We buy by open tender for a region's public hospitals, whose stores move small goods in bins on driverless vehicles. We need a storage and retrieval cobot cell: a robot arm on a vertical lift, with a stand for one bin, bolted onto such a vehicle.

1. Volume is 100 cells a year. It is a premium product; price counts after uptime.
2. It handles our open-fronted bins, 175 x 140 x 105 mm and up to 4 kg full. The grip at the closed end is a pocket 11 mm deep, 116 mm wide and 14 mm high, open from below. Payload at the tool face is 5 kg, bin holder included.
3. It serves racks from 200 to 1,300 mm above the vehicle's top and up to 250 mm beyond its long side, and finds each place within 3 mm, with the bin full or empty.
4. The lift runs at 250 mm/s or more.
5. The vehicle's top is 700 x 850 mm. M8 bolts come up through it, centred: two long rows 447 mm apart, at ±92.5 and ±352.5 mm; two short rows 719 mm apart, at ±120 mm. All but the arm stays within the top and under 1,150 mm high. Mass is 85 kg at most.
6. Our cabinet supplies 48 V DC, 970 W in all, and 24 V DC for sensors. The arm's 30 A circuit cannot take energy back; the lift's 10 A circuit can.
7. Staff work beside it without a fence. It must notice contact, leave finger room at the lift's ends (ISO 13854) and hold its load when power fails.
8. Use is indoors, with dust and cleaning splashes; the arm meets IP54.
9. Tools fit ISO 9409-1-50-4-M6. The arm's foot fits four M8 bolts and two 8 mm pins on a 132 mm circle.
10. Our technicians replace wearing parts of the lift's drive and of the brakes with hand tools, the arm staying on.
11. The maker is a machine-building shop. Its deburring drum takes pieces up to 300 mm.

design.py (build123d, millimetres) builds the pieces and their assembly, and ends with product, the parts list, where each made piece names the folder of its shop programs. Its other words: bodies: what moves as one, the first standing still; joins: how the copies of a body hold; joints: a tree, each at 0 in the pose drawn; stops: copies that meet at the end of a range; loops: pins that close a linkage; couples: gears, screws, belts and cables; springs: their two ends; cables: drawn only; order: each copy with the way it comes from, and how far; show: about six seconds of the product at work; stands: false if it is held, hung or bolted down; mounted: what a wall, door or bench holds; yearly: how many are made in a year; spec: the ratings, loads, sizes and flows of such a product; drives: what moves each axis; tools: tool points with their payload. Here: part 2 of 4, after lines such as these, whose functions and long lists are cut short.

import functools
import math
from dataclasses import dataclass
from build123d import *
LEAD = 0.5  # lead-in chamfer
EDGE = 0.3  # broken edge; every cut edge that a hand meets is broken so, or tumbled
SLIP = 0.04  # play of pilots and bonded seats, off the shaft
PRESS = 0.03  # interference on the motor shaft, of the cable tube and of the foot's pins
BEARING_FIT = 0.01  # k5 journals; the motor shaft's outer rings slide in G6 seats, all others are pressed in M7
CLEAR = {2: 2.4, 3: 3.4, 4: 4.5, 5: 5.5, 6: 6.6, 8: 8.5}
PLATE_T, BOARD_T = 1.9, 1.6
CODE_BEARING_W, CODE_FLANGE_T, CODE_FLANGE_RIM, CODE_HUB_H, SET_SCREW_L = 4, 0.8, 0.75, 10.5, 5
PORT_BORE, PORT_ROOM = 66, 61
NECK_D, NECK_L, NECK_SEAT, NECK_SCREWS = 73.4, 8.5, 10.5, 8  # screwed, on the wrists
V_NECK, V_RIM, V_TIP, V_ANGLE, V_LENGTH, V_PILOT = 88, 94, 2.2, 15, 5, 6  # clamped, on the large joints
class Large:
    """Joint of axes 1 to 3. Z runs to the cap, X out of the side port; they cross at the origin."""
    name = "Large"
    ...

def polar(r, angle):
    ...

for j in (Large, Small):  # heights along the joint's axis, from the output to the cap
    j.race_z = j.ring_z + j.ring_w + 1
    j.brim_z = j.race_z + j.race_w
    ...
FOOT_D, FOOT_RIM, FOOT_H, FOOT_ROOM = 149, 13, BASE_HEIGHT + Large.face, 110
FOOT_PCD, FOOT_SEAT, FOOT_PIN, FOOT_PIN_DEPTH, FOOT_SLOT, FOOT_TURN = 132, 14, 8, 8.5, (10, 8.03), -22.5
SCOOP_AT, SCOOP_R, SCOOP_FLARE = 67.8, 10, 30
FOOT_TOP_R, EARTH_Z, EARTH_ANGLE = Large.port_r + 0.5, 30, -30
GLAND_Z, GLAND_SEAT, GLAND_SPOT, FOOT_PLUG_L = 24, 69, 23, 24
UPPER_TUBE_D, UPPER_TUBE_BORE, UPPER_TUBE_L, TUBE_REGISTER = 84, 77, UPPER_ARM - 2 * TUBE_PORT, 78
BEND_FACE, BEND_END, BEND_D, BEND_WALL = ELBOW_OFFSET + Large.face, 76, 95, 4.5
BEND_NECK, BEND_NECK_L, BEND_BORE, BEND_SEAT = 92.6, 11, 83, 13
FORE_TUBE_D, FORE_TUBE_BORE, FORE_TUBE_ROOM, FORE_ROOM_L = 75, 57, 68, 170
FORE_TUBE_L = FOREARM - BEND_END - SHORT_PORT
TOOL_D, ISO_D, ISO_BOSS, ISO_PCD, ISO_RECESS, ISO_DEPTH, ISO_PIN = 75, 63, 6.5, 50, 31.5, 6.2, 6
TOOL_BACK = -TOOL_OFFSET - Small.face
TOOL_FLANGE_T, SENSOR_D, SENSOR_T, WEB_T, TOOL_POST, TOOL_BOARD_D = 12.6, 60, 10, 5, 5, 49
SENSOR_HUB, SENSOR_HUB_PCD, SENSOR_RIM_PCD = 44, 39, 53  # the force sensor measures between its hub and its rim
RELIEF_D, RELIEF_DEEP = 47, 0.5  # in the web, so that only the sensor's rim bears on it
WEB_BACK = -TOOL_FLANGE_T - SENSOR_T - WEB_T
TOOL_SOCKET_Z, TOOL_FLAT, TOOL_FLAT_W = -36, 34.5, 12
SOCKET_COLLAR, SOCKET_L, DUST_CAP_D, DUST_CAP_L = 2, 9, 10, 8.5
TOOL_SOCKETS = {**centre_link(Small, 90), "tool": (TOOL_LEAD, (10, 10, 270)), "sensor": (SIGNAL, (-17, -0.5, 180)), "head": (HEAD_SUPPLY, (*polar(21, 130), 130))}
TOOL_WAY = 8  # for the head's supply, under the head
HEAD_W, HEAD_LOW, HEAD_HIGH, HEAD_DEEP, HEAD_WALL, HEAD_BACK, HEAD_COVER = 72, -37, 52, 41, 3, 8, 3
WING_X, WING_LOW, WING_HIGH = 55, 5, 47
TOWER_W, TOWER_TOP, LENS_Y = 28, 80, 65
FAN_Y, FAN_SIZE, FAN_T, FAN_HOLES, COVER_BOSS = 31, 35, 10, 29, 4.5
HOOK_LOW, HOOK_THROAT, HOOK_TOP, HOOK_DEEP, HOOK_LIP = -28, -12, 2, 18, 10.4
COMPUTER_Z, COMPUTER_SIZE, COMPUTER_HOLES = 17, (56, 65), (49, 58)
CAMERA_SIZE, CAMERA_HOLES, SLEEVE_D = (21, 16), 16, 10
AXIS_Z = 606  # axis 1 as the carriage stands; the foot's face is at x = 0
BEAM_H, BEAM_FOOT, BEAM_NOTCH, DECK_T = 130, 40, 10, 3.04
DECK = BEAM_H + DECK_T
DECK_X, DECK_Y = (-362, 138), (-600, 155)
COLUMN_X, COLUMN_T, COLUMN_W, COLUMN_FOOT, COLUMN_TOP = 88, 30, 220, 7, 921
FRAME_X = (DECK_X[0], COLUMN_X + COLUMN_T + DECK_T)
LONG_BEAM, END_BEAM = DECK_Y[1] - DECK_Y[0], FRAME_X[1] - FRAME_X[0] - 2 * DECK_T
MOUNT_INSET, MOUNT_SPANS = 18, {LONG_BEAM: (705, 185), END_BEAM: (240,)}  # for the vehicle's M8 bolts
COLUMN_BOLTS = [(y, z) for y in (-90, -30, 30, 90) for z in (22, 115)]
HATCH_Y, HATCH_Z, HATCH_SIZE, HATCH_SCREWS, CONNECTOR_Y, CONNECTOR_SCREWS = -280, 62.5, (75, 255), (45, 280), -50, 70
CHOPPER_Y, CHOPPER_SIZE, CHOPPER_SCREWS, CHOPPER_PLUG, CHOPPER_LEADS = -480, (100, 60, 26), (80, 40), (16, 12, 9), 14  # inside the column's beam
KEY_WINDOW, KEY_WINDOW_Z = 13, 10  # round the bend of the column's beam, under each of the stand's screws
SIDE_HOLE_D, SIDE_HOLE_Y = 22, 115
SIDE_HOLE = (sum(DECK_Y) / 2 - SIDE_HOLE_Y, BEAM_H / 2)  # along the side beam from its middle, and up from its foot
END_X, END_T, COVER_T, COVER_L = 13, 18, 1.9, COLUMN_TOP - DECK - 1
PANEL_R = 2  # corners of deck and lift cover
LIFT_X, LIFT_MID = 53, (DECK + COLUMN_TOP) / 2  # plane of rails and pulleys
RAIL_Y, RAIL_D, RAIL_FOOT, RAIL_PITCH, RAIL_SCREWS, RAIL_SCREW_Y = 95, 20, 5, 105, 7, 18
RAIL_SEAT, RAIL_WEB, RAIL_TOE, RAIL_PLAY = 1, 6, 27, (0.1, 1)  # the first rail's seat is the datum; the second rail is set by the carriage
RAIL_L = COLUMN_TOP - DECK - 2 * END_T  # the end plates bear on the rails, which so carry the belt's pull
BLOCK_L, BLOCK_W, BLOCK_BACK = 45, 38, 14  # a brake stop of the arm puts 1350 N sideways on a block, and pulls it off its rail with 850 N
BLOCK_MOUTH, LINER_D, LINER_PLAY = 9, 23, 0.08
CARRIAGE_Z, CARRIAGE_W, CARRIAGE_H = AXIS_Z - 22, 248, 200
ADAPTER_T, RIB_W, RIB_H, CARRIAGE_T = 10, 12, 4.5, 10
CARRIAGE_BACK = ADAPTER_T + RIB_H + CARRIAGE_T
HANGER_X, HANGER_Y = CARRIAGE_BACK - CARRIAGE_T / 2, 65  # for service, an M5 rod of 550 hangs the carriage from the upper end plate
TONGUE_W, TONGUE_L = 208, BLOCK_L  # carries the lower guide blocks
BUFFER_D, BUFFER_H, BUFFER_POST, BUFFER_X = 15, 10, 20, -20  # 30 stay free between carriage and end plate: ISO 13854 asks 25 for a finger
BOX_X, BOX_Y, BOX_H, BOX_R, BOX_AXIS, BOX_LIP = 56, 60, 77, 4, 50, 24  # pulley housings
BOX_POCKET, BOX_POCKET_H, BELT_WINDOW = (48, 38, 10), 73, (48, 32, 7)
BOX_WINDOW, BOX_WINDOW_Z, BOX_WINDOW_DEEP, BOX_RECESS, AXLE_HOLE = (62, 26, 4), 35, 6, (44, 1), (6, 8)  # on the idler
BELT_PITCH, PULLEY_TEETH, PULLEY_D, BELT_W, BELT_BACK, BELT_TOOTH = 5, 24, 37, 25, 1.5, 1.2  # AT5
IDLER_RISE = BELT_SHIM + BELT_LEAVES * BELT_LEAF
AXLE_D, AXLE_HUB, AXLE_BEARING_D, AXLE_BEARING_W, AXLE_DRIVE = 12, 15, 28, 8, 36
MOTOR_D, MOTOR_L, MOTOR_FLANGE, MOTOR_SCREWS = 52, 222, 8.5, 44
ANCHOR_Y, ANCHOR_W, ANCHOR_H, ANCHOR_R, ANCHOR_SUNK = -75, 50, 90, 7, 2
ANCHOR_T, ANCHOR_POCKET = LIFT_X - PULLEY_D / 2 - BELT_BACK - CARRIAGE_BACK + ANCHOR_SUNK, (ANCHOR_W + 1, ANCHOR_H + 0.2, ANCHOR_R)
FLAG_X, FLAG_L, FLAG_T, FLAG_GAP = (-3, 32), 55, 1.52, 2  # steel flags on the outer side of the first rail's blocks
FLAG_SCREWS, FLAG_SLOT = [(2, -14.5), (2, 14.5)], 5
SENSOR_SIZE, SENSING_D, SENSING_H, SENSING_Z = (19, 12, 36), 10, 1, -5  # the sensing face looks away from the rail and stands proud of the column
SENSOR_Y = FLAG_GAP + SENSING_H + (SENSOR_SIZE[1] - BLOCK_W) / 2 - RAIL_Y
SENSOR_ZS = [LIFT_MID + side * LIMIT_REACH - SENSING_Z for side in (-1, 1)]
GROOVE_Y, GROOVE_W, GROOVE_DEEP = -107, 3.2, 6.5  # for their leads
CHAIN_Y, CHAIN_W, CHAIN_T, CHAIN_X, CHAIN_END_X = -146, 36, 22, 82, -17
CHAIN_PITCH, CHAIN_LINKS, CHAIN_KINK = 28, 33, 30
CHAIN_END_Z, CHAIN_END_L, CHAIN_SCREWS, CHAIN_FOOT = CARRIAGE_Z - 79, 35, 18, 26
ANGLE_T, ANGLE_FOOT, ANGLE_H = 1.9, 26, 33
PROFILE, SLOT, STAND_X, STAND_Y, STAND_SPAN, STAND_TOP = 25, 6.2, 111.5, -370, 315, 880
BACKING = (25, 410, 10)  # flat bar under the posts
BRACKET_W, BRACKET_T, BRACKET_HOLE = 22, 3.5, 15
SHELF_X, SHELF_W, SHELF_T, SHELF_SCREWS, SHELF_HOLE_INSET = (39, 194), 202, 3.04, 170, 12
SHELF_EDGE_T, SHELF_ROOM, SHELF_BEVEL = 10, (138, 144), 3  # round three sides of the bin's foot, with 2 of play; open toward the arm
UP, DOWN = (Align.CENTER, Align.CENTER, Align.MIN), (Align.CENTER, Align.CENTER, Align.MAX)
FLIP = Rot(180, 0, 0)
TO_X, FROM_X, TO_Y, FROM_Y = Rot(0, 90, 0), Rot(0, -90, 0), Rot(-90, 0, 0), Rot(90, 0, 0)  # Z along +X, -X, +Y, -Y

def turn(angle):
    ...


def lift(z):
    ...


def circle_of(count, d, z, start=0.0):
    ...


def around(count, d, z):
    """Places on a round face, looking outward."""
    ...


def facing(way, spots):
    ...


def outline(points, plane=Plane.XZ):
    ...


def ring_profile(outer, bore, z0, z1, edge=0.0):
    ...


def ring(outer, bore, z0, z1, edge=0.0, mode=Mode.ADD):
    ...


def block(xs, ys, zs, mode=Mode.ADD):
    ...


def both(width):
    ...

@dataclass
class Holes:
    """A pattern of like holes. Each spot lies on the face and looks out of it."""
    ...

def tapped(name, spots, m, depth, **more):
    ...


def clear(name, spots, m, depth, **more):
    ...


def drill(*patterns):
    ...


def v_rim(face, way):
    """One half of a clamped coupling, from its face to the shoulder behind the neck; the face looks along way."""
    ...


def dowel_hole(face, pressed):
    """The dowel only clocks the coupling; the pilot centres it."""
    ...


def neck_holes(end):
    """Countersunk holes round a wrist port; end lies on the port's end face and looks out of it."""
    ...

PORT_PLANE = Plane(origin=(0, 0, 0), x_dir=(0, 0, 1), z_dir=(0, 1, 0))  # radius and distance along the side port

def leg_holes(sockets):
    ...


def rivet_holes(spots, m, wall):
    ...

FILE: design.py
def make_set_screw():
    """ISO 4026, M3."""
    with BuildPart() as screw:
        ring(3, 0, -SET_SCREW_L, 0, 0.35)
        with BuildSketch():
            RegularPolygon(0.75, 6, major_radius=False)
        extrude(amount=-2, mode=Mode.SUBTRACT)
    return screw.part


HEADS = {"ISO4762": {2: (3.8, 2, 1.5), 3: (5.5, 3, 2.5), 4: (7, 4, 3), 5: (8.5, 5, 4), 6: (10, 6, 5), 8: (13, 8, 6)},
         "ISO7380": {3: (5.7, 1.65, 2), 4: (7.6, 2.2, 2.5), 5: (9.5, 2.75, 3)},
         "ISO10642": {3: (6.72, 0, 2), 4: (8.96, 0, 2.5), 6: (13.44, 0, 4)},
         "TAPPING": {2.2: (4.2, 1.8, 1.3), 2.9: (5.5, 2.4, 2)}}  # across, high, key


def make_screw(standard, m, length):
    across, high, key = HEADS[standard][m]
    head = {"ISO4762": [(m / 2, 0), (across / 2, 0), (across / 2, high, m / 10)],
            "ISO7380": [(m / 2, 0), (across / 2, 0), (across / 2, high, -0.8 * high)],
            "ISO10642": [(m / 2, (m - across) / 2), (across / 2, 0)],
            "TAPPING": [(m / 2, 0), (across / 2, 0), (across / 2, high, -0.5 * high)]}[standard]
    with BuildPart() as screw:
        revolve(outline([(0, -length), (m / 2, -length, (0.4 if standard == "TAPPING" else 0.12) * m), *head, (0, high)]), Axis.Z)
        with BuildSketch(Plane.XY.offset(high)):
            RegularPolygon(key / 2, 6, major_radius=False)
        extrude(amount=-0.45 * m, mode=Mode.SUBTRACT)
    return screw.part


# ================================================================ foot, tubes, elbow bend, tool flange
def foot_profile():
    return [(FOOT_ROOM / 2, 0, LEAD), (FOOT_D / 2, 0, LEAD), (FOOT_D / 2, FOOT_RIM, -20), (FOOT_TOP_R, FOOT_H - V_LENGTH), *v_rim(FOOT_H, 1)[::-1],
            (PORT_BORE / 2, FOOT_H, LEAD), (PORT_BORE / 2, FOOT_H - 12), (FOOT_ROOM / 2, FOOT_H - 12, -6)]


GLAND_SIDE = turn(270)
GLAND = GLAND_SIDE * Pos(GLAND_SEAT, 0, GLAND_Z) * TO_X


def foot_holes():
    slope = (FOOT_D / 2 - FOOT_TOP_R) / (FOOT_H - V_LENGTH - FOOT_RIM)
    on_cone = turn(EARTH_ANGLE) * Pos(FOOT_D / 2 - slope * (EARTH_Z - FOOT_RIM), 0, EARTH_Z) * Rot(0, 90 - math.degrees(math.atan(slope)), 0)
    return [clear("foot bolts", circle_of(4, FOOT_PCD, FOOT_SEAT, 45), 8, FOOT_SEAT),
            Holes("foot pin", facing(FLIP, circle_of(1, FOOT_PCD, 0, 90)), FOOT_PIN + 0.03, FOOT_PIN_DEPTH, ream=True, spare=1),
            dowel_hole(lift(FOOT_H), True),
            Holes("cable gland", [GLAND], 16, GLAND_SEAT - FOOT_ROOM / 2 + 1, pitch=1.5, through=True),
            tapped("earth", [on_cone], 4, 8)]


def scoop_outline():
    """The V with a round bottom that clears a foot bolt."""
    apex = SCOOP_AT - SCOOP_R / math.sin(math.radians(SCOOP_FLARE))
    x, y = polar(45, SCOOP_FLARE)
    return [(apex + x, y), (apex, 0, -SCOOP_R), (apex + x, -y)]


def make_foot():
    with BuildPart() as foot:
        revolve(outline(foot_profile()), Axis.Z)
        for angle in range(45, 360, 90):
            extrude(outline(scoop_outline(), Plane(lift(FOOT_SEAT) * turn(angle))), amount=FOOT_H, dir=(0, 0, 1), mode=Mode.SUBTRACT)
        with Locations(GLAND):
            Cylinder(GLAND_SPOT / 2, 10, align=UP, mode=Mode.SUBTRACT)
        with BuildSketch():  # the second pin's slot
            with Locations((0, -FOOT_PCD / 2)):
                SlotOverall(*FOOT_SLOT, rotation=90)
        extrude(amount=FOOT_PIN_DEPTH, mode=Mode.SUBTRACT)
        drill(*foot_holes())
    return foot.part


def upper_tube_profile():
    def end(face, way):
        flare = V_LENGTH + 3
        return [(UPPER_TUBE_BORE / 2, face - 4 * way), (TUBE_REGISTER / 2, face - 4 * way), (TUBE_REGISTER / 2, face, EDGE), *v_rim(face, way),
                (Large.port_r, face - V_LENGTH * way, EDGE), (Large.port_r, face - flare * way, -3), (UPPER_TUBE_D / 2, face - (flare + 16) * way, -8)]
    return end(0, -1) + end(UPPER_TUBE_L, 1)[::-1]


def upper_tube_holes():
    return [dowel_hole(FLIP, False), dowel_hole(lift(UPPER_TUBE_L), False)]


def make_upper_tube():
    with BuildPart() as tube:
        revolve(outline(upper_tube_profile()), Axis.Z)
        drill(*upper_tube_holes())
    return tube.part


def forearm_tube_profile():
    elbow, wrist, tip = (BEND_BORE - SLIP) / 2, (PORT_BORE - SLIP) / 2, FORE_TUBE_L + NECK_SEAT - 0.5
    return [(FORE_TUBE_ROOM / 2, 0.5 - BEND_SEAT, LEAD), (elbow, 0.5 - BEND_SEAT, LEAD), (elbow, 0), (BEND_D / 2, 0, EDGE), (BEND_D / 2, 3, -3),
            (FORE_TUBE_D / 2, 14, -8), (FORE_TUBE_D / 2, FORE_TUBE_L, EDGE), (wrist, FORE_TUBE_L), (wrist, tip, LEAD), (FORE_TUBE_BORE / 2, tip),
            (FORE_TUBE_BORE / 2, FORE_ROOM_L - BEND_SEAT), (FORE_TUBE_ROOM / 2, FORE_ROOM_L - BEND_SEAT - 10)]


def forearm_tube_holes():
    return [tapped("elbow screws", around(NECK_SCREWS, BEND_BORE, -BEND_NECK_L / 2), 4, 8, through=True),
            tapped("wrist screws", around(NECK_SCREWS, PORT_BORE, FORE_TUBE_L + NECK_L / 2), 3, 5, through=True)]


def make_forearm_tube():
    with BuildPart() as tube:
        revolve(outline(forearm_tube_profile()), Axis.Z)
        drill(*forearm_tube_holes())
    return tube.part


@functools.cache
def bend_skin(wall=0.0):
    """Circles that swing from the elbow's output round to the forearm."""
    x, z, sections = BEND_END - BEND_NECK_L, BEND_FACE - V_LENGTH, []
    for angle in range(0, 91, 15):
        c, s = polar(1, angle)
        inner, outer = (Vector(x - (x + side * Large.port_r) * c, 0, z - (z + side * BEND_D / 2) * s) for side in (-1, 1))
        across = (inner - outer).normalized()
        sections.append(Wire.make_circle((inner - outer).length / 2 - wall, Plane((inner + outer) / 2, across, across.cross(Vector(0, 1, 0)))))
    return Solid.make_loft(sections)


def bend_flange_profile():
    back = BEND_FACE - V_LENGTH
    return [(PORT_BORE / 2, BEND_FACE, LEAD), *v_rim(BEND_FACE, 1), (PORT_BORE / 2, back)]


@functools.cache
def bend_room():
    with BuildPart() as room:
        add(bend_skin(BEND_WALL))
        split(bisect_by=Plane.XY.offset(BEND_FACE - V_LENGTH - 6), keep=Keep.BOTTOM)
        split(bisect_by=Plane.YZ.offset(BEND_END - BEND_SEAT - 4), keep=Keep.BOTTOM)
    return room.part


def bend_holes():
    end = Pos(BEND_END, 0, 0) * TO_X
    return [dowel_hole(lift(BEND_FACE), True), clear("forearm screws", [end * s for s in around(NECK_SCREWS, BEND_NECK, -BEND_NECK_L / 2)], 4, 5.5, sink=9.4)]


def make_elbow_bend():
    shoulder, bore = BEND_END - BEND_NECK_L, BEND_BORE / 2
    with BuildPart() as bend:
        add(bend_skin())
        revolve(outline(bend_flange_profile()), Axis.Z)
        revolve(outline(ring_profile(BEND_NECK, 0, shoulder, BEND_END), PORT_PLANE), Axis.X)
        add(bend_room(), mode=Mode.SUBTRACT)
        ring(PORT_BORE, 0, BEND_FACE - 15, BEND_FACE, mode=Mode.SUBTRACT)
        revolve(outline([(0, shoulder - 7), (bore, shoulder - 7), (bore, BEND_END - LEAD), (bore + LEAD, BEND_END), (0, BEND_END)], PORT_PLANE), Axis.X, mode=Mode.SUBTRACT)
        drill(*bend_holes())
    return bend.part


def tool_housing_profile():
    ledge, front, seat = TOOL_BACK + NECK_SEAT, ISO_D / 2 + 0.25, WEB_BACK + WEB_T
    return [(PORT_BORE / 2, TOOL_BACK, LEAD), (NECK_D / 2, TOOL_BACK, EDGE), (NECK_D / 2, TOOL_BACK + NECK_L), (TOOL_D / 2, TOOL_BACK + NECK_L),
            (TOOL_D / 2, -ISO_BOSS, 2.5), (front, -ISO_BOSS, LEAD), (front, seat), (RELIEF_D / 2, seat), (RELIEF_D / 2, seat - RELIEF_DEEP),
            (6, seat - RELIEF_DEEP), (6, WEB_BACK), (PORT_ROOM / 2, WEB_BACK), (PORT_ROOM / 2, ledge), (PORT_BORE / 2, ledge)]


def tool_post_spots(z):
    return circle_of(3, 40, z, 90)


def tool_housing_holes():
    return [clear("sensor screws", facing(FLIP, circle_of(6, SENSOR_RIM_PCD, WEB_BACK)), 3, WEB_T),
            tapped("board posts", [lift(WEB_BACK) * FLIP * s for s in tool_post_spots(0)], 3, WEB_T - RELIEF_DEEP, through=True),
            neck_holes(lift(TOOL_BACK) * FLIP),
            Holes("tool socket", [Pos(TOOL_FLAT, 0, TOOL_SOCKET_Z) * TO_X], 8, 4.5, pitch=0.5, through=True)]


def make_tool_housing():
    (low, high), flank = (TOOL_SOCKET_Z + z for z in both(TOOL_FLAT_W)), TOOL_D / 2 + 1 - TOOL_FLAT
    flat = [(TOOL_FLAT, low), (TOOL_FLAT + flank, low - flank), (TOOL_FLAT + flank, high + flank), (TOOL_FLAT, high)]
    with BuildPart() as housing:
        revolve(outline(tool_housing_profile()), Axis.Z)
        extrude(outline(flat), amount=TOOL_D / 2, both=True, mode=Mode.SUBTRACT)
        drill(*tool_housing_holes())
    return housing.part


def tool_flange_profile():
    r, groove = ISO_D / 2, 2 - TOOL_FLANGE_T
    return [(TOOL_WAY / 2, -TOOL_FLANGE_T), (r, -TOOL_FLANGE_T, LEAD), (r, groove), (r - 1, groove), (r - 1, groove + 2), (r, groove + 2),
            (r, 0, 1), (ISO_RECESS / 2, 0, 1), (ISO_RECESS / 2, -ISO_DEPTH), (TOOL_WAY / 2, -ISO_DEPTH)]


def tool_flange_holes():
    return [tapped("tool screws", circle_of(4, ISO_PCD, 0, 45), 6, 8, sink=8),
            Holes("tool pin", [Pos(ISO_PCD / 2, 0, 0)], ISO_PIN, ISO_DEPTH, ream=True, spare=1),
            tapped("sensor screws", facing(FLIP, circle_of(6, SENSOR_HUB_PCD, -TOOL_FLANGE_T, 30)), 3, 6.5)]


def make_tool_flange():
    with BuildPart() as flange:
        revolve(outline(tool_flange_profile()), Axis.Z)
        drill(*tool_flange_holes())
    return flange.part


def force_sensor_holes():
    return [tapped("housing screws", facing(FLIP, circle_of(6, SENSOR_RIM_PCD, 0)), 3, 7),
            clear("flange screws", facing(FLIP, circle_of(6, SENSOR_HUB_PCD, 0, 30)), 3, SENSOR_T, bore=(6, 3.3))]


def make_force_sensor():
    with BuildPart() as sensor:
        ring(SENSOR_D, TOOL_WAY, 0, SENSOR_T - 1, LEAD)
        ring(SENSOR_HUB, TOOL_WAY, SENSOR_T - 1, SENSOR_T)
        drill(*force_sensor_holes())
    return sensor.part


def make_tool_board():
    with BuildPart() as board:
        with BuildSketch():
            Circle(TOOL_BOARD_D / 2)
            with Locations(*tool_post_spots(0)):
                Circle(1.6, mode=Mode.SUBTRACT)
            add(leg_holes(TOOL_SOCKETS), mode=Mode.SUBTRACT)
        extrude(amount=BOARD_T)
    return board.part


def make_o_ring():
    with BuildPart() as seal:
        Torus(ISO_D / 2 - 0.25, 0.75)
    return seal.part


def make_tool_socket():
    """M8, eight pins, IEC 61076-2-104."""
    with BuildPart() as socket:
        ring(8, 0, -6, SOCKET_L, EDGE)
        ring(10, 0, 0, SOCKET_COLLAR)
        ring(5.6, 0, 4, SOCKET_L, mode=Mode.SUBTRACT)
        with Locations(lift(4), *circle_of(7, 3.8, 4)):
            Cylinder(0.3, 4, align=UP)
    return socket.part


def make_dust_cap():
    room = DUST_CAP_L - 1
    with BuildPart() as cap:
        revolve(outline([(4, 0), (DUST_CAP_D / 2, 0), (DUST_CAP_D / 2, DUST_CAP_L, -2), (0, DUST_CAP_L), (0, room), (4, room)]), Axis.Z)
    return cap.part


def make_foot_plug():
    with BuildPart() as plug:
        Box(10, 16, FOOT_PLUG_L, align=DOWN)
        block((5, 7.5), both(4), (-18, -6))  # latch
    return plug.part


def make_cable_gland():
    with BuildPart() as gland:
        revolve(outline([(0, -8), (8, -8, LEAD), (8, 23, -3), (0, 23)]), Axis.Z)
        with BuildSketch(Plane.XY, Plane.XY.offset(11)):
            RegularPolygon(9.5, 6, major_radius=False)
        extrude(amount=6)
        Hole(4.1)
    return gland.part


# ================================================================ head
def grid(across, along, y=0.0):
    return [(u, y + v) for u in both(across) for v in both(along)]


COVER_SCREWS = [(x, y) for x in both(HEAD_W - 8) for y in (HEAD_LOW + 4, HEAD_HIGH - 4)] + [(x, TOWER_TOP - 3.5) for x in both(TOWER_W - 7)]
HOOK_SCREWS = [(x, (HOOK_LOW + HOOK_THROAT) / 2) for x in (-24, -8, 8, 24)]
CAMERA_SCREWS = [(x, LENS_Y) for x in both(CAMERA_HOLES)]


def head_outline(inset=0.0):
    with BuildSketch() as shape:
        with Locations((0, (HEAD_LOW + HEAD_HIGH) / 2)):
            RectangleRounded(HEAD_W - 2 * inset, HEAD_HIGH - HEAD_LOW - 2 * inset, 2)
        with Locations((0, TOWER_TOP - 20)):
            RectangleRounded(TOWER_W - 2 * inset, 40 - 2 * inset, 2)
    return shape.sketch


def pilots(spots, z, m, depth, way=Location()):
    return Holes("pilot holes", [Pos(*xy, z) * way for xy in spots], round(0.8 * m, 1), depth)


def make_head_body():
    with BuildPart() as body:
        extrude(head_outline(), amount=HEAD_DEEP)
        block(both(2 * WING_X), (WING_LOW, WING_HIGH), (0, HEAD_DEEP))
        slope = [(HEAD_HIGH, 0), (TOWER_TOP + 1, 0), (TOWER_TOP + 1, 25), (TOWER_TOP - 12, 7, -20)]
        extrude(outline(slope, Plane.YZ), amount=TOWER_W, both=True, mode=Mode.SUBTRACT)  # the tower's slanted back
        block(both(HEAD_W - 2 * HEAD_WALL), (HEAD_LOW + HEAD_WALL, HEAD_HIGH - HEAD_WALL), (HEAD_BACK, HEAD_DEEP), Mode.SUBTRACT)
        block(both(TOWER_W - 2 * HEAD_WALL), (0, TOWER_TOP - 6), (26, HEAD_DEEP), Mode.SUBTRACT)  # camera
        with Locations(*COVER_SCREWS[:4]):
            Box(7, 7, HEAD_DEEP, align=UP)
        with Locations(*grid(*COMPUTER_HOLES)):
            Cylinder(3.2, COMPUTER_Z, align=UP)
        for side in (-1, 1):
            block((side * 42, side * 50), (WING_LOW, WING_HIGH - 4), (17, 30), Mode.SUBTRACT)
            block((side * 42, side * WING_X), (WING_LOW + 5, WING_HIGH - 4), (19, 30), Mode.SUBTRACT)
        drill(Holes("sleeves", circle_of(4, ISO_PCD, HEAD_BACK, 45), SLEEVE_D + 0.3, HEAD_BACK),
              Holes("tool pin", [Pos(-ISO_PCD / 2, 0, 0) * FLIP], ISO_PIN + 0.3, 4.4),
              Holes("supply", [lift(HEAD_BACK)], TOOL_WAY, HEAD_BACK),
              pilots(COVER_SCREWS, HEAD_DEEP, 2.9, 11.5), pilots(grid(*COMPUTER_HOLES), COMPUTER_Z, 2.2, 7))
    return body.part


def make_head_cover():
    fan_screws = grid(FAN_HOLES, FAN_HOLES, FAN_Y)
    with BuildPart() as cover:
        extrude(head_outline(), amount=HEAD_COVER)
        block(both(56), (HEAD_LOW + 5, HEAD_HIGH - 5), (-COVER_BOSS, 0))  # pad and two ribs carry the bin's moment
        block(both(FAN_SIZE + 3), (FAN_Y - FAN_SIZE / 2 - 1.5, HEAD_HIGH), (-COVER_BOSS, 0), Mode.SUBTRACT)
        with Locations(*fan_screws):
            Cylinder(3, COVER_BOSS, align=DOWN)
        with Locations(*CAMERA_SCREWS):
            Cylinder(2.5, COVER_BOSS, align=DOWN)
        with BuildSketch():
            with Locations((0, LENS_Y)):
                Circle(4.5)
            with Locations(*COVER_SCREWS):
                Circle(CLEAR[3] / 2)
        extrude(amount=HEAD_COVER, mode=Mode.SUBTRACT)
        drill(clear("hook screws", [Pos(*xy, HEAD_COVER) for xy in HOOK_SCREWS], 3, HEAD_COVER + COVER_BOSS))
        drill(pilots(fan_screws, -COVER_BOSS, 2.9, 6.6, FLIP), pilots(CAMERA_SCREWS, -COVER_BOSS, 2.2, 6.2, FLIP))
    return cover.part


def make_bin_hook():
    """The lip goes up into the bin's grip, led in by its bevels; the bin's wall then leans on the front."""
    lip = HOOK_DEEP - HOOK_LIP
    side = [(HOOK_LOW, 0), (HOOK_THROAT, 0), (HOOK_THROAT, lip, -2), (HOOK_TOP, lip, 3), (HOOK_TOP, HOOK_DEEP, 2), (HOOK_LOW, HOOK_DEEP, -3)]
    with BuildPart() as hook:
        extrude(outline(side, Plane.YZ), amount=HEAD_W / 2, both=True)
        drill(pilots(HOOK_SCREWS, 0, 2.9, 14.5, FLIP),
              Holes("end holes", [Pos(x, y, HOOK_DEEP / 2) * way for x, way in zip(both(HEAD_W), (FROM_X, TO_X)) for y in (-24.5, -20, -15.5)], 2.2, 6))
    return hook.part


def make_head_computer():
    with BuildPart() as board:
        with BuildSketch():
            RectangleRounded(*COMPUTER_SIZE, 3)
            with Locations(*grid(*COMPUTER_HOLES)):
                Circle(1.35, mode=Mode.SUBTRACT)
        extrude(amount=BOARD_T)
        block(both(14), (-33, -19), (BOARD_T, 8.6))  # USB port
        block(both(14), both(14), (BOARD_T, 3.6))  # processor
        block((-27, -22), both(50), (BOARD_T, 9))  # pin header
        block(both(22), (26, 29), (BOARD_T, 5))  # camera port
    return board.part


def make_fan():
    with BuildPart() as fan:
        with BuildSketch():
            RectangleRounded(FAN_SIZE, FAN_SIZE, 3)
            Circle(FAN_SIZE / 2 - 1, mode=Mode.SUBTRACT)
            with Locations(*grid(FAN_HOLES, FAN_HOLES)):
                Circle(1.6, mode=Mode.SUBTRACT)
        extrude(amount=FAN_T)
        Cylinder(8.5, FAN_T - 1, align=UP)
        with Locations(lift(0.6)), PolarLocations(12.5, 3):
            Box(9, 1.8, 1.2)
        with Locations(lift(5.5)), PolarLocations(11.5, 7):
            Box(8, 7, 0.8, rotation=(40, 0, 0))
    return fan.part


def make_camera():
    with BuildPart() as camera:
        Box(*CAMERA_SIZE, 1, align=DOWN)
        Box(8.5, 8.5, 4, align=UP)
        Cylinder(3.7, 6.5, align=UP)
        with Locations(*[(x, 0) for x in both(CAMERA_HOLES)]):
            Hole(1.2)
    return camera.part


# ================================================================ deck and column
POST_YS = (STAND_Y - (STAND_SPAN + PROFILE) / 2, STAND_Y + (STAND_SPAN + PROFILE) / 2, STAND_Y + (STAND_SPAN + 3 * PROFILE) / 2)
HATCH = Pos(FRAME_X[1], HATCH_Y, HATCH_Z) * TO_X
CONNECTOR = HATCH * Pos(0, CONNECTOR_Y, DECK_T)
CHOPPER = Pos(FRAME_X[1] - DECK_T, CHOPPER_Y, HATCH_Z) * FROM_X
KEY_WINDOWS = [(STAND_X - FRAME_X[1], y - sum(DECK_Y) / 2) for y in POST_YS]  # on the beam's foot
CHAIN_ANGLE = Pos(CHAIN_X - CHAIN_T / 2, CHAIN_Y, DECK)
END_PLATES = [Pos(LIFT_X, 0, DECK) * FLIP, Pos(LIFT_X, 0, COLUMN_TOP)]  # their outer faces
RAILS = [Pos(LIFT_X, -RAIL_Y, LIFT_MID), Pos(LIFT_X, RAIL_Y, LIFT_MID) * FLIP]
SENSORS = [Pos(COLUMN_X, SENSOR_Y, z) for z in SENSOR_ZS]
SENSOR_LAMP = Pos(-14, -SENSOR_SIZE[1] / 2, 13.5) * FROM_Y
FLAG = Pos(0, -BLOCK_W / 2, 0) * FROM_Y  # on a guide block
END_BACK = COLUMN_X - LIFT_X
RAIL_HIGH = END_BACK + RAIL_SEAT


def beam_holes(length):
    return rivet_holes([Pos(-MOUNT_INSET, y, 0) * FLIP for span in MOUNT_SPANS[length] for y in both(span)], 8, DECK_T)


def column_beam_openings():
    """Screw holes for column and brake chopper, and the hatch to connector, cables and lift motor; X is the height."""
    middle = sum(DECK_Y) / 2
    with BuildSketch() as openings:
        with Locations(*[(z, y - middle) for y, z in COLUMN_BOLTS]):
            Circle(4.5)
        with Locations((HATCH_Z, HATCH_Y - middle)):
            RectangleRounded(*HATCH_SIZE, 12)
        with Locations((HATCH_Z, CHOPPER_Y - middle)), Locations(*grid(*CHOPPER_SCREWS)):
            Circle(CLEAR[4] / 2)
    return openings.sketch


def side_beam_openings():
    with BuildSketch() as openings:
        with Locations(SIDE_HOLE[::-1]):
            Circle(SIDE_HOLE_D / 2)
    return openings.sketch


def angle_outline(foot, high, t):
    return outline([(-foot, 0), (0, 0, -2 * t), (0, high), (-t, high), (-t, t, -t), (-foot, t)])


def make_beam(length):
    """Bent sheet. It lies along Y, with its outside at x = 0 and its foot turned inward."""
    with BuildPart() as beam:
        extrude(angle_outline(BEAM_FOOT, BEAM_H, DECK_T), amount=length / 2, both=True)
        if length == END_BEAM:  # it clears the feet of the long beams
            for y in both(length):
                block((-BEAM_FOOT, 0), (y - BEAM_FOOT, y + BEAM_FOOT), (0, BEAM_NOTCH), Mode.SUBTRACT)
        drill(beam_holes(length))
    return beam.part


def hatch_holes():
    return rivet_holes([Pos(0, HATCH_Y - sum(DECK_Y) / 2, HATCH_Z) * TO_X * Pos(*xy) for xy in grid(*HATCH_SCREWS)], 4, DECK_T)


def make_column_beam():
    with BuildPart() as beam:
        add(make_beam(LONG_BEAM))
        extrude(Plane.ZY * column_beam_openings(), amount=DECK_T, dir=(-1, 0, 0), mode=Mode.SUBTRACT)
        for x, y in KEY_WINDOWS:
            block((x, 0), (y - KEY_WINDOW / 2, y + KEY_WINDOW / 2), (0, KEY_WINDOW_Z), Mode.SUBTRACT)
            drill(Holes("ends of the window", [Pos(x, y, 0) * FLIP, Pos(0, y, KEY_WINDOW_Z) * TO_X], KEY_WINDOW, DECK_T))
        drill(hatch_holes())
    return beam.part


def make_side_beam():
    with BuildPart() as beam:
        add(make_beam(LONG_BEAM))
        extrude(Plane.ZY * side_beam_openings(), amount=DECK_T, dir=(-1, 0, 0), mode=Mode.SUBTRACT)
    return beam.part


def brake_chopper_holes():
    return [tapped("beam", [Pos(*xy) * FLIP for xy in grid(*CHOPPER_SCREWS)], 4, 10)]


def make_brake_chopper():
    long, wide, high = CHOPPER_SIZE
    with BuildPart() as chopper:
        Box(*CHOPPER_SIZE, align=UP)
        with Locations(lift(high)), GridLocations(0, 8, 1, 7):
            Box(long, 5, 8, align=DOWN, mode=Mode.SUBTRACT)  # between the fins
        with Locations((0, (wide + CHOPPER_PLUG[1]) / 2, CHOPPER_LEADS)):
            Box(*CHOPPER_PLUG)
        drill(*brake_chopper_holes())
    return chopper.part


def connector_plate_holes():
    return rivet_holes([Pos(0, CONNECTOR_Y + y, DECK_T) for y in both(CONNECTOR_SCREWS)], 4, DECK_T)


def make_connector_plate(drilled=True):
    with BuildPart() as plate:
        with BuildSketch():
            RectangleRounded(HATCH_SIZE[0] + 20, HATCH_SCREWS[1] + 20, 5)
            with Locations(*grid(*HATCH_SCREWS)):
                Circle(2.5, mode=Mode.SUBTRACT)
            with Locations((0, CONNECTOR_Y)):
                RectangleRounded(28, 48, 2, mode=Mode.SUBTRACT)
        extrude(amount=DECK_T)
        if drilled:
            drill(connector_plate_holes())
    return plate.part


def chain_angle_spots():
    foot = [Pos(9 - ANGLE_FOOT, y, ANGLE_T) for y in both(20)]
    return foot, [Pos(-ANGLE_T, y, CHAIN_FOOT) * FROM_X for y in both(CHAIN_SCREWS)]


def deck_holes():
    return [rivet_holes([CHAIN_ANGLE * spot * lift(-ANGLE_T) for spot in chain_angle_spots()[0]], 4, DECK_T)]

def make_deck(drilled=True):
    with BuildPart() as deck:
        with BuildSketch(Plane.XY.offset(BEAM_H)):
            with Locations((sum(DECK_X) / 2, sum(DECK_Y) / 2)):
                RectangleRounded(DECK_X[1] - DECK_X[0], DECK_Y[1] - DECK_Y[0], PANEL_R)
            with Locations((COLUMN_X + COLUMN_T / 2, 0)):
                RectangleRounded(COLUMN_T + 2, COLUMN_W + 2, 1, mode=Mode.SUBTRACT)
            with Locations((LIFT_X, 0)):
                RectangleRounded(BOX_X + 2, BOX_Y + 2, BOX_R, mode=Mode.SUBTRACT)
            with Locations((CHAIN_X, CHAIN_Y)):
                Circle(6, mode=Mode.SUBTRACT)
            with Locations(*[(STAND_X, y) for y in POST_YS]):
                Circle(CLEAR[6] / 2, mode=Mode.SUBTRACT)
        extrude(amount=DECK_T)
        if drilled:
            drill(*deck_holes())
    return deck.part


BACKING_AT = (FRAME_X[1] - DECK_T - BACKING[0] / 2, (POST_YS[0] + POST_YS[2]) / 2, BEAM_H - BACKING[2] / 2)


def backing_bar_holes():
    return [clear("stand posts", [Pos(STAND_X, y, BEAM_H - BACKING[2]) * FLIP for y in POST_YS], 6, BACKING[2])]


def make_backing_bar():
    with BuildPart() as bar:
        with Locations(BACKING_AT):
            Box(*BACKING)
        drill(*backing_bar_holes())
    return bar.part


def rail_spots():
    return [Pos(RAIL_HIGH - RAIL_FOOT, RAIL_SCREW_Y, (k - (RAIL_SCREWS - 1) / 2) * RAIL_PITCH) * FROM_X for k in range(RAIL_SCREWS)]


def limit_sensor_spots():
    return [Pos(0, 2.5, z) * FROM_X for z in both(16)]


def column_holes():
    plates = [end * spot * lift(COLUMN_T) for end in END_PLATES for spot in end_plate_holes()[3].spots]
    return [tapped("rails", [rail * spot * lift(-RAIL_FOOT) for rail in RAILS for spot in rail_spots()], 5, 13),
            tapped("sensors", [sensor * spot for sensor in SENSORS for spot in limit_sensor_spots()], 3, 9),
            clear("end plates", plates, 6, COLUMN_T),
            tapped("beam", [Pos(COLUMN_X + COLUMN_T, y, z) * TO_X for y, z in COLUMN_BOLTS], 8, 18)]


def rail_seats():
    """From and to, in Y."""
    return [sorted((side * (RAIL_Y + (RAIL_WEB + play) / 2), side * (RAIL_Y - RAIL_TOE - play / 2))) for side, play in zip((-1, 1), RAIL_PLAY)]


def make_column():
    height = (COLUMN_FOOT, COLUMN_TOP)
    with BuildPart() as column:
        block((COLUMN_X, COLUMN_X + COLUMN_T), both(COLUMN_W), height)
        for seat in rail_seats():
            block((COLUMN_X, COLUMN_X + RAIL_SEAT), seat, height, Mode.SUBTRACT)
        with BuildSketch(Plane.YZ.offset(COLUMN_X)):
            with Locations((GROOVE_Y, SENSOR_ZS[1] / 2)):
                SlotOverall(SENSOR_ZS[1], GROOVE_W, rotation=90)
        extrude(amount=GROOVE_DEEP, mode=Mode.SUBTRACT)
        drill(*column_holes())
    return column.part


# ================================================================ lift
BOX_SCREW_X, BOX_SCREW_Y = 40, 49
BOX_SCREWS = grid(BOX_SCREW_X, BOX_SCREW_Y)
COVER_YS = (-92, -40, 40, 92)


def end_plate_holes():
    """The plate's outer face is z = 0, the belt runs about x = y = 0."""
    return [clear("pulley housing", [Pos(*xy, -END_T) * FLIP for xy in BOX_SCREWS], 5, END_T),
            tapped("buffers", [Pos(BUFFER_X, y, -END_T) * FLIP for y in both(2 * RAIL_Y)], 4, 9.5),
            tapped("cover", [Pos(END_X - LIFT_X, y, -END_T / 2) * FROM_X for y in COVER_YS], 4, 8),
            tapped("column", [Pos(END_BACK, y, -END_T / 2) * TO_X for y in (-85, -45, 45, 85)], 6, 14),
            tapped("jack screws", [Pos(0, y, -END_T) * FLIP for y in both(BOX_SCREW_Y)], 5, END_T, through=True),
            clear("service rod", [Pos(HANGER_X - LIFT_X, HANGER_Y, 0)], 5, END_T)]


def make_end_plate():
    with BuildPart() as plate:
        block((END_X - LIFT_X, END_BACK), both(COLUMN_W), (-END_T, 0))
        with BuildSketch():
            RectangleRounded(*BELT_WINDOW)
        extrude(amount=-END_T, mode=Mode.SUBTRACT)
        drill(*end_plate_holes())
    return plate.part


def make_belt_shim(thickness):  # it slides in round the jack screw that holds the belt taut; two of the housing's screws then go through it
    with BuildPart() as shim:
        with BuildSketch():
            with Locations((0, BOX_Y / 2 - 6)):
                RectangleRounded(BOX_X, 12, BOX_R)
            with Locations((0, BOX_SCREW_Y / 2 - 5)):
                SlotCenterToCenter(10, CLEAR[5], rotation=90, mode=Mode.SUBTRACT)
            with Locations(*BOX_SCREWS):
                Circle(CLEAR[5] / 2, mode=Mode.SUBTRACT)
        extrude(amount=thickness)
    return shim.part


def make_lift_cover():
    with BuildPart() as cover:
        with BuildSketch():
            RectangleRounded(COVER_L, COLUMN_W, PANEL_R)
            with Locations(*[(u, y) for u in both(COLUMN_TOP - DECK - END_T) for y in COVER_YS]):
                Circle(2.5, mode=Mode.SUBTRACT)
        extrude(amount=COVER_T)
    return cover.part


def pulley_housing_holes(driven):
    holes = [tapped("end plate", [Pos(*xy, 0) * FLIP for xy in BOX_SCREWS], 5, 14.5)]
    if driven:
        holes.append(tapped("gear motor", [Pos(x, BOX_Y / 2, z) * TO_Y for x, z in grid(MOTOR_SCREWS, MOTOR_SCREWS, BOX_AXIS)], 5, 9.2))
    return holes


def make_pulley_housing(driven):
    seat, r = BOX_Y / 2 - AXLE_BEARING_W, (AXLE_BEARING_D - BEARING_FIT) / 2
    half = [(BOX_LIP / 2, seat), (r, seat), (r, BOX_Y / 2 - LEAD), (r + LEAD, BOX_Y / 2), (0, BOX_Y / 2)]
    with BuildPart() as housing:
        with BuildSketch():
            RectangleRounded(BOX_X, BOX_Y, BOX_R)
        extrude(amount=BOX_H)
        with BuildSketch():
            RectangleRounded(*BOX_POCKET)
        extrude(amount=BOX_POCKET_H, mode=Mode.SUBTRACT)
        revolve(outline(half + [(u, -v) for u, v in half[::-1]], Plane.XY.offset(BOX_AXIS)), Axis((0, 0, BOX_AXIS), (0, 1, 0)), mode=Mode.SUBTRACT)
        if not driven:
            with BuildSketch(Plane(Pos(-BOX_X / 2, 0, BOX_WINDOW_Z) * FROM_X)):
                RectangleRounded(*BOX_WINDOW)
            extrude(amount=-BOX_WINDOW_DEEP, mode=Mode.SUBTRACT)
            drill(Holes("recesses", [turn(angle) * Pos(0, BOX_Y / 2, BOX_AXIS) * TO_Y for angle in (0, 180)], *BOX_RECESS))
        drill(*pulley_housing_holes(driven))
    return housing.part


KEYS = [(5, 0, AXLE_HUB / 2 - 3), (4, BOX_Y / 2 + 22, AXLE_D / 2 - 2.5)]  # DIN 6885 A: width, place along the shaft, floor
KEY_L, AXLE_GROOVE, SPACER_D, SPACER_BORE, SPACER_L = 20, 11.5, 17, 15.4, 7.2


def axle_profile(driven):
    def end(way, length):
        r, face = (AXLE_D + BEARING_FIT) / 2, BOX_Y / 2
        seat, hub = face - AXLE_BEARING_W, (AXLE_HUB - SLIP) / 2
        steps = [(hub, seat, EDGE), (r, seat), (r, face), (AXLE_GROOVE / 2, face), (AXLE_GROOVE / 2, face + 1.1), (r, face + 1.1), (r, face + length, LEAD), (0, face + length)]
        return [(u, way * v, *more) for u, v, *more in steps]
    (_, back), *rest = end(-1, 3.5)[::-1]
    hole, floor = AXLE_HOLE[0] / 2, back + AXLE_HOLE[1]
    return [(0, back), *rest, *end(1, AXLE_DRIVE)] if driven else [(0, floor), (hole, floor), (hole, back), *rest, *end(1, 3.5)]


def key_spot(along, floor):
    return Pos(floor, 0, along) * TO_X


def make_axle(driven):
    with BuildPart() as axle:
        revolve(outline(axle_profile(driven)), Axis.Z)
        for width, along, floor in KEYS[:1 + driven]:
            with BuildSketch(Plane(key_spot(along, floor))):
                SlotOverall(KEY_L, width)
            extrude(amount=width, mode=Mode.SUBTRACT)
    return axle.part


def make_key(width):
    with BuildPart() as key:
        with BuildSketch():
            SlotOverall(KEY_L, width)
        extrude(amount=width)
    return key.part


def make_pulley():
    with BuildPart() as pulley:
        ring(PULLEY_D, AXLE_HUB, *both(BELT_W + 1))
        with PolarLocations(PULLEY_D / 2, PULLEY_TEETH):
            Box(2 * BELT_TOOTH, 2.9, BELT_W + 1, mode=Mode.SUBTRACT)
        for z in (-BELT_W / 2 - 2, BELT_W / 2 + 0.5):
            ring(PULLEY_D + 5, AXLE_HUB, z, z + 1.5)
        block((0, AXLE_HUB / 2 + 2.3), both(5.02), both(BOX_Y), Mode.SUBTRACT)
    return pulley.part


def belt_tooth(land, z, way, play=0.0):
    return [(land, z - 1.6 - play), (land + way * BELT_TOOTH, z - 1.2 - play), (land + way * BELT_TOOTH, z + 1.2 + play), (land, z + 1.6 + play)]


def make_belt():  # an open length whose ends meet in the clamp; drawn closed and at rest, with no teeth round the pulleys
    low, high, r = DECK - BOX_AXIS, COLUMN_TOP + IDLER_RISE + BOX_AXIS, PULLEY_D / 2
    teeth = [z for z in range(CARRIAGE_Z % BELT_PITCH, COLUMN_TOP + BOX_AXIS - 10, BELT_PITCH) if z > low + 10]
    run = [(r, low), *[p for z in teeth for p in belt_tooth(r, z, -1)], (r, high)]
    with BuildPart() as belt:
        with BuildSketch(Plane.XZ):
            with Locations((0, (low + high) / 2)):
                SlotCenterToCenter(high - low, PULLEY_D + 2 * BELT_BACK, rotation=90)
            with Locations((0, low), (0, high)):
                Circle(r, mode=Mode.SUBTRACT)
            add(Face(Wire.make_polygon(run + [(-x, z) for x, z in run[::-1]])), mode=Mode.SUBTRACT)
        extrude(amount=BELT_W / 2, both=True)
    return belt.part


def make_gear_motor():
    with BuildPart() as case:
        with BuildSketch():
            RectangleRounded(BOX_X, 54, 4)
            with Locations(*grid(MOTOR_SCREWS, MOTOR_SCREWS)):
                Circle(CLEAR[5] / 2, mode=Mode.SUBTRACT)
        extrude(amount=MOTOR_FLANGE)
        for z0, z1 in ((0, 70), (70, 180), (180, MOTOR_L)):  # two planetary stages, motor, brake and encoder
            ring(MOTOR_D, 0, z0, z1, 1)
        ring(30, 0, 0, 4, mode=Mode.SUBTRACT)
        ring(22.1, 0, 4, 42, mode=Mode.SUBTRACT)
    return case.part


def make_gear_motor_output():
    with BuildPart() as output:
        ring(22, AXLE_D + 0.03, 5, 41.9, EDGE)
        block((0, AXLE_D / 2 + 1.8), both(4.02), (0, 50), Mode.SUBTRACT)
    return output.part


def make_rail():
    with BuildPart() as rail:
        Cylinder(RAIL_D / 2, RAIL_L)
        block((0, RAIL_HIGH), both(RAIL_WEB), both(RAIL_L))
        block((RAIL_HIGH - RAIL_FOOT, RAIL_HIGH), (0, RAIL_TOE), both(RAIL_L))
        drill(clear("screws", rail_spots(), 5, RAIL_FOOT))
    return rail.part


def guide_block_holes():
    return [tapped("carriage", [Pos(CARRIAGE_BACK - LIFT_X, 0, z) * FROM_X for z in both(24)], 6, 12),
            tapped("flag", [FLAG * Pos(*xy) for xy in FLAG_SCREWS], 3, 5)]


def make_guide_block():
    with BuildPart() as guide:
        block((CARRIAGE_BACK - LIFT_X, BLOCK_BACK), both(BLOCK_W), both(BLOCK_L))
        fillet(guide.edges().filter_by(Axis.Z).group_by(Axis.X)[-1], 6)
        Hole(LINER_D / 2)
        block((0, RAIL_HIGH), both(BLOCK_MOUTH), both(BLOCK_L), Mode.SUBTRACT)
        drill(*guide_block_holes())
    return guide.part


def make_guide_liner():  # drawn without its flutes, and alike on the fixed and the floating side
    with BuildPart() as liner:
        ring(LINER_D, RAIL_D + LINER_PLAY, *both(BLOCK_L), EDGE)
        block((0, RAIL_HIGH), both(BLOCK_MOUTH), both(BLOCK_L), Mode.SUBTRACT)
    return liner.part


def make_switch_flag():
    """Its slots set the height at which the sensor trips."""
    with BuildPart() as flag:
        with BuildSketch():
            with Locations((sum(FLAG_X) / 2, 0)):
                RectangleRounded(FLAG_X[1] - FLAG_X[0], FLAG_L, 3)
            with Locations(*FLAG_SCREWS):
                SlotCenterToCenter(FLAG_SLOT, CLEAR[3], rotation=90, mode=Mode.SUBTRACT)
        extrude(amount=FLAG_T)
    return flag.part


# The carriage's plates are drawn with Z toward the arm, Y up and the foot's face at z = 0.
CARRIAGE = Location(Plane((0, 0, CARRIAGE_Z), x_dir=(0, -1, 0), z_dir=(-1, 0, 0)))
FOOT_SPOT = Pos(0, AXIS_Z - CARRIAGE_Z, 0) * turn(FOOT_TURN)
RIB_SCREWS = [(x, y) for x in both(CARRIAGE_W - RIB_W - 1) for y in (-88, -30, 30, 88)]
BELT_SCREWS, CLAMP_SCREWS = grid(35, 36), grid(35, 72)
PLATE_PINS, PLATE_PIN_D, PLATE_PIN_L, PLATE_PIN_DEPTH, PLATE_SLOT = [(x, 59) for x in both(CARRIAGE_W - RIB_W)], 5, 20, 6, (7, 5.03)
BLOCK_ZS = ((BLOCK_L - CARRIAGE_H) / 2 - TONGUE_L, (CARRIAGE_H - BLOCK_L) / 2)
BRACKET_ZS = (8, CHAIN_END_L - 8)


def adapter_plate_holes():
    return [clear("carriage screws", [Pos(*xy) for xy in RIB_SCREWS], 5, ADAPTER_T, bore=(9, 5.2)),
            tapped("foot bolts", [FOOT_SPOT * s for s in circle_of(4, FOOT_PCD, 0, 45)], 8, ADAPTER_T, through=True),
            Holes("foot pins", [FOOT_SPOT * s for s in circle_of(2, FOOT_PCD, 0, 90)], FOOT_PIN - PRESS, ADAPTER_T, ream=True, through=True),
            Holes("key for the belt clamp", [Pos(x, ANCHOR_Y + y) for x, y in BELT_SCREWS], CLEAR[5], ADAPTER_T, through=True),
            Holes("carriage pin", [Pos(*PLATE_PINS[0], -ADAPTER_T) * FLIP], PLATE_PIN_D + 0.03, PLATE_PIN_DEPTH, ream=True, spare=1)]


def make_adapter_plate():
    with BuildPart() as plate:
        with BuildSketch():
            RectangleRounded(CARRIAGE_W, CARRIAGE_H, 2)
        extrude(amount=-ADAPTER_T)
        with BuildSketch(Plane.XY.offset(-ADAPTER_T)):  # the second carriage pin's slot
            with Locations(PLATE_PINS[1]):
                SlotOverall(*PLATE_SLOT)
        extrude(amount=PLATE_PIN_DEPTH, mode=Mode.SUBTRACT)
        drill(*adapter_plate_holes())
    return plate.part


def carriage_plate_holes():
    floor, side = -ADAPTER_T - RIB_H, -(ADAPTER_T + CARRIAGE_BACK) / 2
    return [tapped("adapter plate", [Pos(*xy, -ADAPTER_T) for xy in RIB_SCREWS], 5, RIB_H + CARRIAGE_T, through=True),
            clear("guide blocks", [Pos(*xy, floor) for z in BLOCK_ZS for xy in grid(2 * RAIL_Y, 24, z)], 6, CARRIAGE_T, bore=(11, 6.2)),
            clear("belt clamp", [Pos(x, ANCHOR_Y + y, floor) for x, y in BELT_SCREWS], 5, CARRIAGE_T, bore=(9, 5.2)),
            Holes("adapter pins", [Pos(*xy, -ADAPTER_T) for xy in PLATE_PINS], PLATE_PIN_D - 0.02, RIB_H + CARRIAGE_T, ream=True, through=True),
            tapped("chain bracket", [Pos(CARRIAGE_W / 2, CHAIN_END_Z - CARRIAGE_Z + z, side) * TO_X for z in BRACKET_ZS], 4, 8),
            tapped("service rod", [Pos(-HANGER_Y, CARRIAGE_H / 2, -HANGER_X) * TO_Y], 5, 12)]


def carriage_outline(stock=0.0):
    x, y, tongue, r = CARRIAGE_W / 2 + stock, CARRIAGE_H / 2 + stock, TONGUE_W / 2 + stock, 2 + stock
    low = [(tongue, -y - TONGUE_L, -r), (tongue, -y, stock - 8), (x, -y, -r)]
    return [*((-u, v, size) for u, v, size in low[::-1]), *low, (x, y, -r), (-x, y, -r)]


def make_carriage_plate():
    with BuildPart() as plate:
        extrude(outline(carriage_outline(), Plane.XY.offset(-CARRIAGE_BACK)), amount=RIB_H + CARRIAGE_T, dir=(0, 0, 1))
        block(both(CARRIAGE_W - 2 * RIB_W), both(2 * CARRIAGE_H), (-ADAPTER_T - RIB_H, 0), Mode.SUBTRACT)  # the lift's cover passes here
        with BuildSketch(Plane.XY.offset(-CARRIAGE_BACK)):
            with Locations((0, ANCHOR_Y)):
                RectangleRounded(*ANCHOR_POCKET)
        extrude(amount=ANCHOR_SUNK, mode=Mode.SUBTRACT)
        drill(*carriage_plate_holes())
    return plate.part


def belt_anchor_holes():
    return [clear("carriage", [Pos(*xy) for xy in BELT_SCREWS], 5, ANCHOR_T),
            clear("belt clamp", [Pos(*xy) for xy in CLAMP_SCREWS], 5, ANCHOR_T, bore=(9, 5.2))]


def make_belt_anchor():
    with BuildPart() as anchor:
        with BuildSketch():
            RectangleRounded(ANCHOR_W, ANCHOR_H, ANCHOR_R)
        extrude(amount=-ANCHOR_T)
        drill(*belt_anchor_holes())
    return anchor.part


def belt_clamp_holes():
    return [tapped("screws", [Pos(*xy) for xy in BELT_SCREWS + CLAMP_SCREWS], 5, 13, through=True)]


def make_belt_clamp():
    with BuildPart() as clamp:
        Box(ANCHOR_W, ANCHOR_H, 13, align=DOWN)
        Box(BELT_W + 1, ANCHOR_H, BELT_BACK, align=DOWN, mode=Mode.SUBTRACT)
        for y in range(-ANCHOR_H // 2, ANCHOR_H // 2 + 1, BELT_PITCH):
            extrude(outline(belt_tooth(-BELT_BACK, y, -1, 0.1), Plane.ZY), amount=BELT_W / 2 + 0.5, both=True, mode=Mode.SUBTRACT)
        drill(*belt_clamp_holes())
    return clamp.part


def make_buffer():
    with BuildPart() as buffer:
        ring(BUFFER_D, 0, 0, BUFFER_H, 1)
        ring(4, 0, -8, 0)
    return buffer.part


def make_limit_sensor():
    deep, wide, high = SENSOR_SIZE
    with BuildPart() as sensor:
        block((-deep, 0), both(wide), both(high))
        with Locations(Pos(-deep / 2, -wide / 2, SENSING_Z) * FROM_Y):
            Cylinder(SENSING_D / 2, SENSING_H, align=UP)
        add(SENSOR_LAMP * make_sensor_lamp(), mode=Mode.SUBTRACT)
        drill(clear("screws", facing(lift(deep), limit_sensor_spots()), 3, deep, bore=(5.8, deep - 8)))
    return sensor.part


def make_sensor_lamp():
    with BuildPart() as lamp:
        revolve(outline([(0, -2), (3.6, -2), (3.6, -1), (3, -1), (3, SENSING_H, -1), (0, SENSING_H)]), Axis.Z)
    return lamp.part


def chain_course(rise=0.0):
    """Each link's first pivot in X and Z and its lean from upright, from the deck over the bend to the carriage."""
    goal = Vector(CHAIN_END_X, CHAIN_END_Z + (CHAIN_END_L + CHAIN_PITCH) / 2 + rise)
    bend_at, sweep = CHAIN_LINKS / 2, 180
    for _ in range(40):
        pivot, links = Vector(CHAIN_X, DECK + CHAIN_FOOT - CHAIN_PITCH / 2), []
        for k in range(CHAIN_LINKS - 1):
            links.append((pivot.X, pivot.Y, min(max((k - bend_at) * CHAIN_KINK, 0), sweep)))
            pivot += Vector(polar(CHAIN_PITCH, 90 + links[-1][2]))
        bend_at += (goal.Y - pivot.Y) / (2 * CHAIN_PITCH)
        sweep += (goal.X - pivot.X) / 5
    return [*links, (pivot.X, pivot.Y, 180)]


def nut_strip_holes():
    return [tapped("screws", [Pos(2.5 - CHAIN_T / 2, y, CHAIN_PITCH / 2) * FROM_X for y in both(CHAIN_SCREWS)], 4, 3.5, through=True)]


def make_nut_strip():
    with BuildPart() as strip:
        with Locations((2.5 - CHAIN_T / 2, 0, CHAIN_PITCH / 2)):
            Box(3.5, CHAIN_W - 9, 9, align=(Align.MIN, Align.CENTER, Align.CENTER))
        drill(*nut_strip_holes())
    return strip.part


def make_chain_link():
    """The link runs up Z; the pins of its inner cheeks sit in the outer cheeks of the next."""
    r, pitch = CHAIN_T / 2, CHAIN_PITCH
    with BuildPart() as link:
        for inset, eye, socket in ((0, 0, pitch), (2.1, pitch, 0)):
            with BuildSketch(Plane.XZ.offset(inset - CHAIN_W / 2)):
                with Locations((0, eye)):
                    Circle(r)
                with Locations((0, pitch / 2 + math.copysign(2.5, eye - socket))):
                    Rectangle(CHAIN_T, pitch - 5)
                with Locations((0, socket)):
                    Circle(r + 0.2, mode=Mode.SUBTRACT)
                Circle(3.1, mode=Mode.SUBTRACT)
            extrude(amount=1.9)
        with Locations(Pos(0, CHAIN_W / 2, pitch) * TO_Y):
            Cylinder(3, 3, align=DOWN)
        for xs in ((-r, 2.5 - r), (r - 2.5, r)):  # cross bars
            block(xs, (0, CHAIN_W / 2), (7.5, pitch - 7.5))
        mirror(about=Plane.XZ)
        drill(clear("screws", facing(lift(2.5), nut_strip_holes()[0].spots), 4, 2.5))
    return link.part


def chain_bracket_holes():
    side = -CARRIAGE_W / 2
    return [clear("carriage", [Pos((ADAPTER_T + CARRIAGE_BACK) / 2, side - 6, z) * FROM_Y for z in BRACKET_ZS], 4, 6),
            clear("chain", [Pos(8, CHAIN_Y + y, CHAIN_END_L / 2) * TO_X for y in both(CHAIN_SCREWS)], 4, 14)]


def make_chain_bracket():
    side, face, tip = -CARRIAGE_W / 2, CHAIN_END_X + CHAIN_T / 2, CHAIN_Y - CHAIN_W / 2
    shape = [(face, side), (face, tip), (8, tip, -2), (8, side - 6, -2), (CARRIAGE_BACK, side - 6, -2), (CARRIAGE_BACK, side)]
    with BuildPart() as bracket:
        extrude(outline(shape, Plane.XY), amount=CHAIN_END_L, dir=(0, 0, 1))
        drill(*chain_bracket_holes())
    return bracket.part


def make_chain_angle():
    with BuildPart() as angle:
        extrude(angle_outline(ANGLE_FOOT, ANGLE_H, ANGLE_T), amount=CHAIN_W / 2, both=True)
        drill(*[clear("screws", spots, 4, ANGLE_T) for spots in chain_angle_spots()])
    return angle.part


def make_base_connector():
    with BuildPart() as connector:
        Box(36, 82, 4, align=UP)
        Box(36, 58, 40, align=UP)
        fillet(connector.edges().filter_by(Axis.Z), 3)
        block(both(27), both(44), (30, 40), Mode.SUBTRACT)
        Box(26, 46, 10, align=DOWN)  # terminals
        drill(clear("screws", [Pos(0, y, 4) for y in both(CONNECTOR_SCREWS)], 4, 4))
    return connector.part


# ================================================================ bin stand
def profile_outline(cells):
    """A slotted profile of one or two square cells, which follow each other along Y."""
    h = PROFILE / 2
    half = [(h, SLOT / 2), (h - 2, SLOT / 2), (h - 2, 6.2), (8, 6.2), (4.7, 2.9)]
    slot = [(u, -v) for u, v in half] + half[::-1]
    corner = [(h, h - 1.5), (h - 0.4, h - 0.4), (h - 1.5, h)]
    points = []
    for angle, row in ((0, range(cells)), (90, [cells - 1]), (180, range(cells)[::-1]), (270, [0])):
        c, s = polar(1, angle)
        for cell, shape in [*((k, slot) for k in row), (row[-1], corner)]:
            points += [(round(u * c - v * s, 3), round(u * s + v * c + cell * PROFILE, 3)) for u, v in shape]
    return points


def stand_post_holes(cells):
    return [tapped("deck screws", [Pos(0, k * PROFILE, 0) * FLIP for k in range(cells)], 6, 15)]


def make_profile(length, cells=1, post=False):
    with BuildPart() as profile:
        with BuildSketch():
            Polygon(*profile_outline(cells), align=None)
            with Locations(*[(0, k * PROFILE) for k in range(cells)]):
                Circle(2.5, mode=Mode.SUBTRACT)
            if cells > 1:
                with Locations((0, PROFILE / 2)):
                    Rectangle(PROFILE - 5, 8, mode=Mode.SUBTRACT)
        extrude(amount=length)
        if post:
            drill(*stand_post_holes(cells))
    return profile.part


def corner_bracket_spots():
    return [Pos(BRACKET_HOLE, 0, BRACKET_T), Pos(BRACKET_T, 0, BRACKET_HOLE) * TO_X]


def make_corner_bracket():
    side = [(0, 0), (PROFILE, 0), (PROFILE, BRACKET_T + 1), (BRACKET_T + 1, PROFILE), (0, PROFILE)]
    with BuildPart() as bracket:
        extrude(outline(side), amount=BRACKET_W / 2, both=True)
        block((BRACKET_T, PROFILE), both(BRACKET_W - 5), (BRACKET_T, PROFILE), Mode.SUBTRACT)
        drill(clear("screws", corner_bracket_spots(), 5, BRACKET_T))
    return bracket.part


def make_slot_nut():
    end = [(-5.3, 0), (5.3, 0), (5.3, -2.8), (3.1, -5), (-3.1, -5), (-5.3, -2.8)]
    with BuildPart() as nut:
        extrude(outline(end, Plane.YZ), amount=8.5, both=True)
        Hole(2.5)
    return nut.part


def make_shelf():
    with BuildPart() as shelf:
        with BuildSketch():
            with Locations((sum(SHELF_X) / 2 - STAND_X, 0)):
                RectangleRounded(SHELF_X[1] - SHELF_X[0], SHELF_W, 3)
                with Locations(*grid(*(room - 2 * SHELF_HOLE_INSET for room in SHELF_ROOM))):  # drains
                    Circle(2, mode=Mode.SUBTRACT)
            with Locations(*[(0, y) for y in both(SHELF_SCREWS)]):
                Circle(CLEAR[5] / 2, mode=Mode.SUBTRACT)
        extrude(amount=SHELF_T)
    return shelf.part
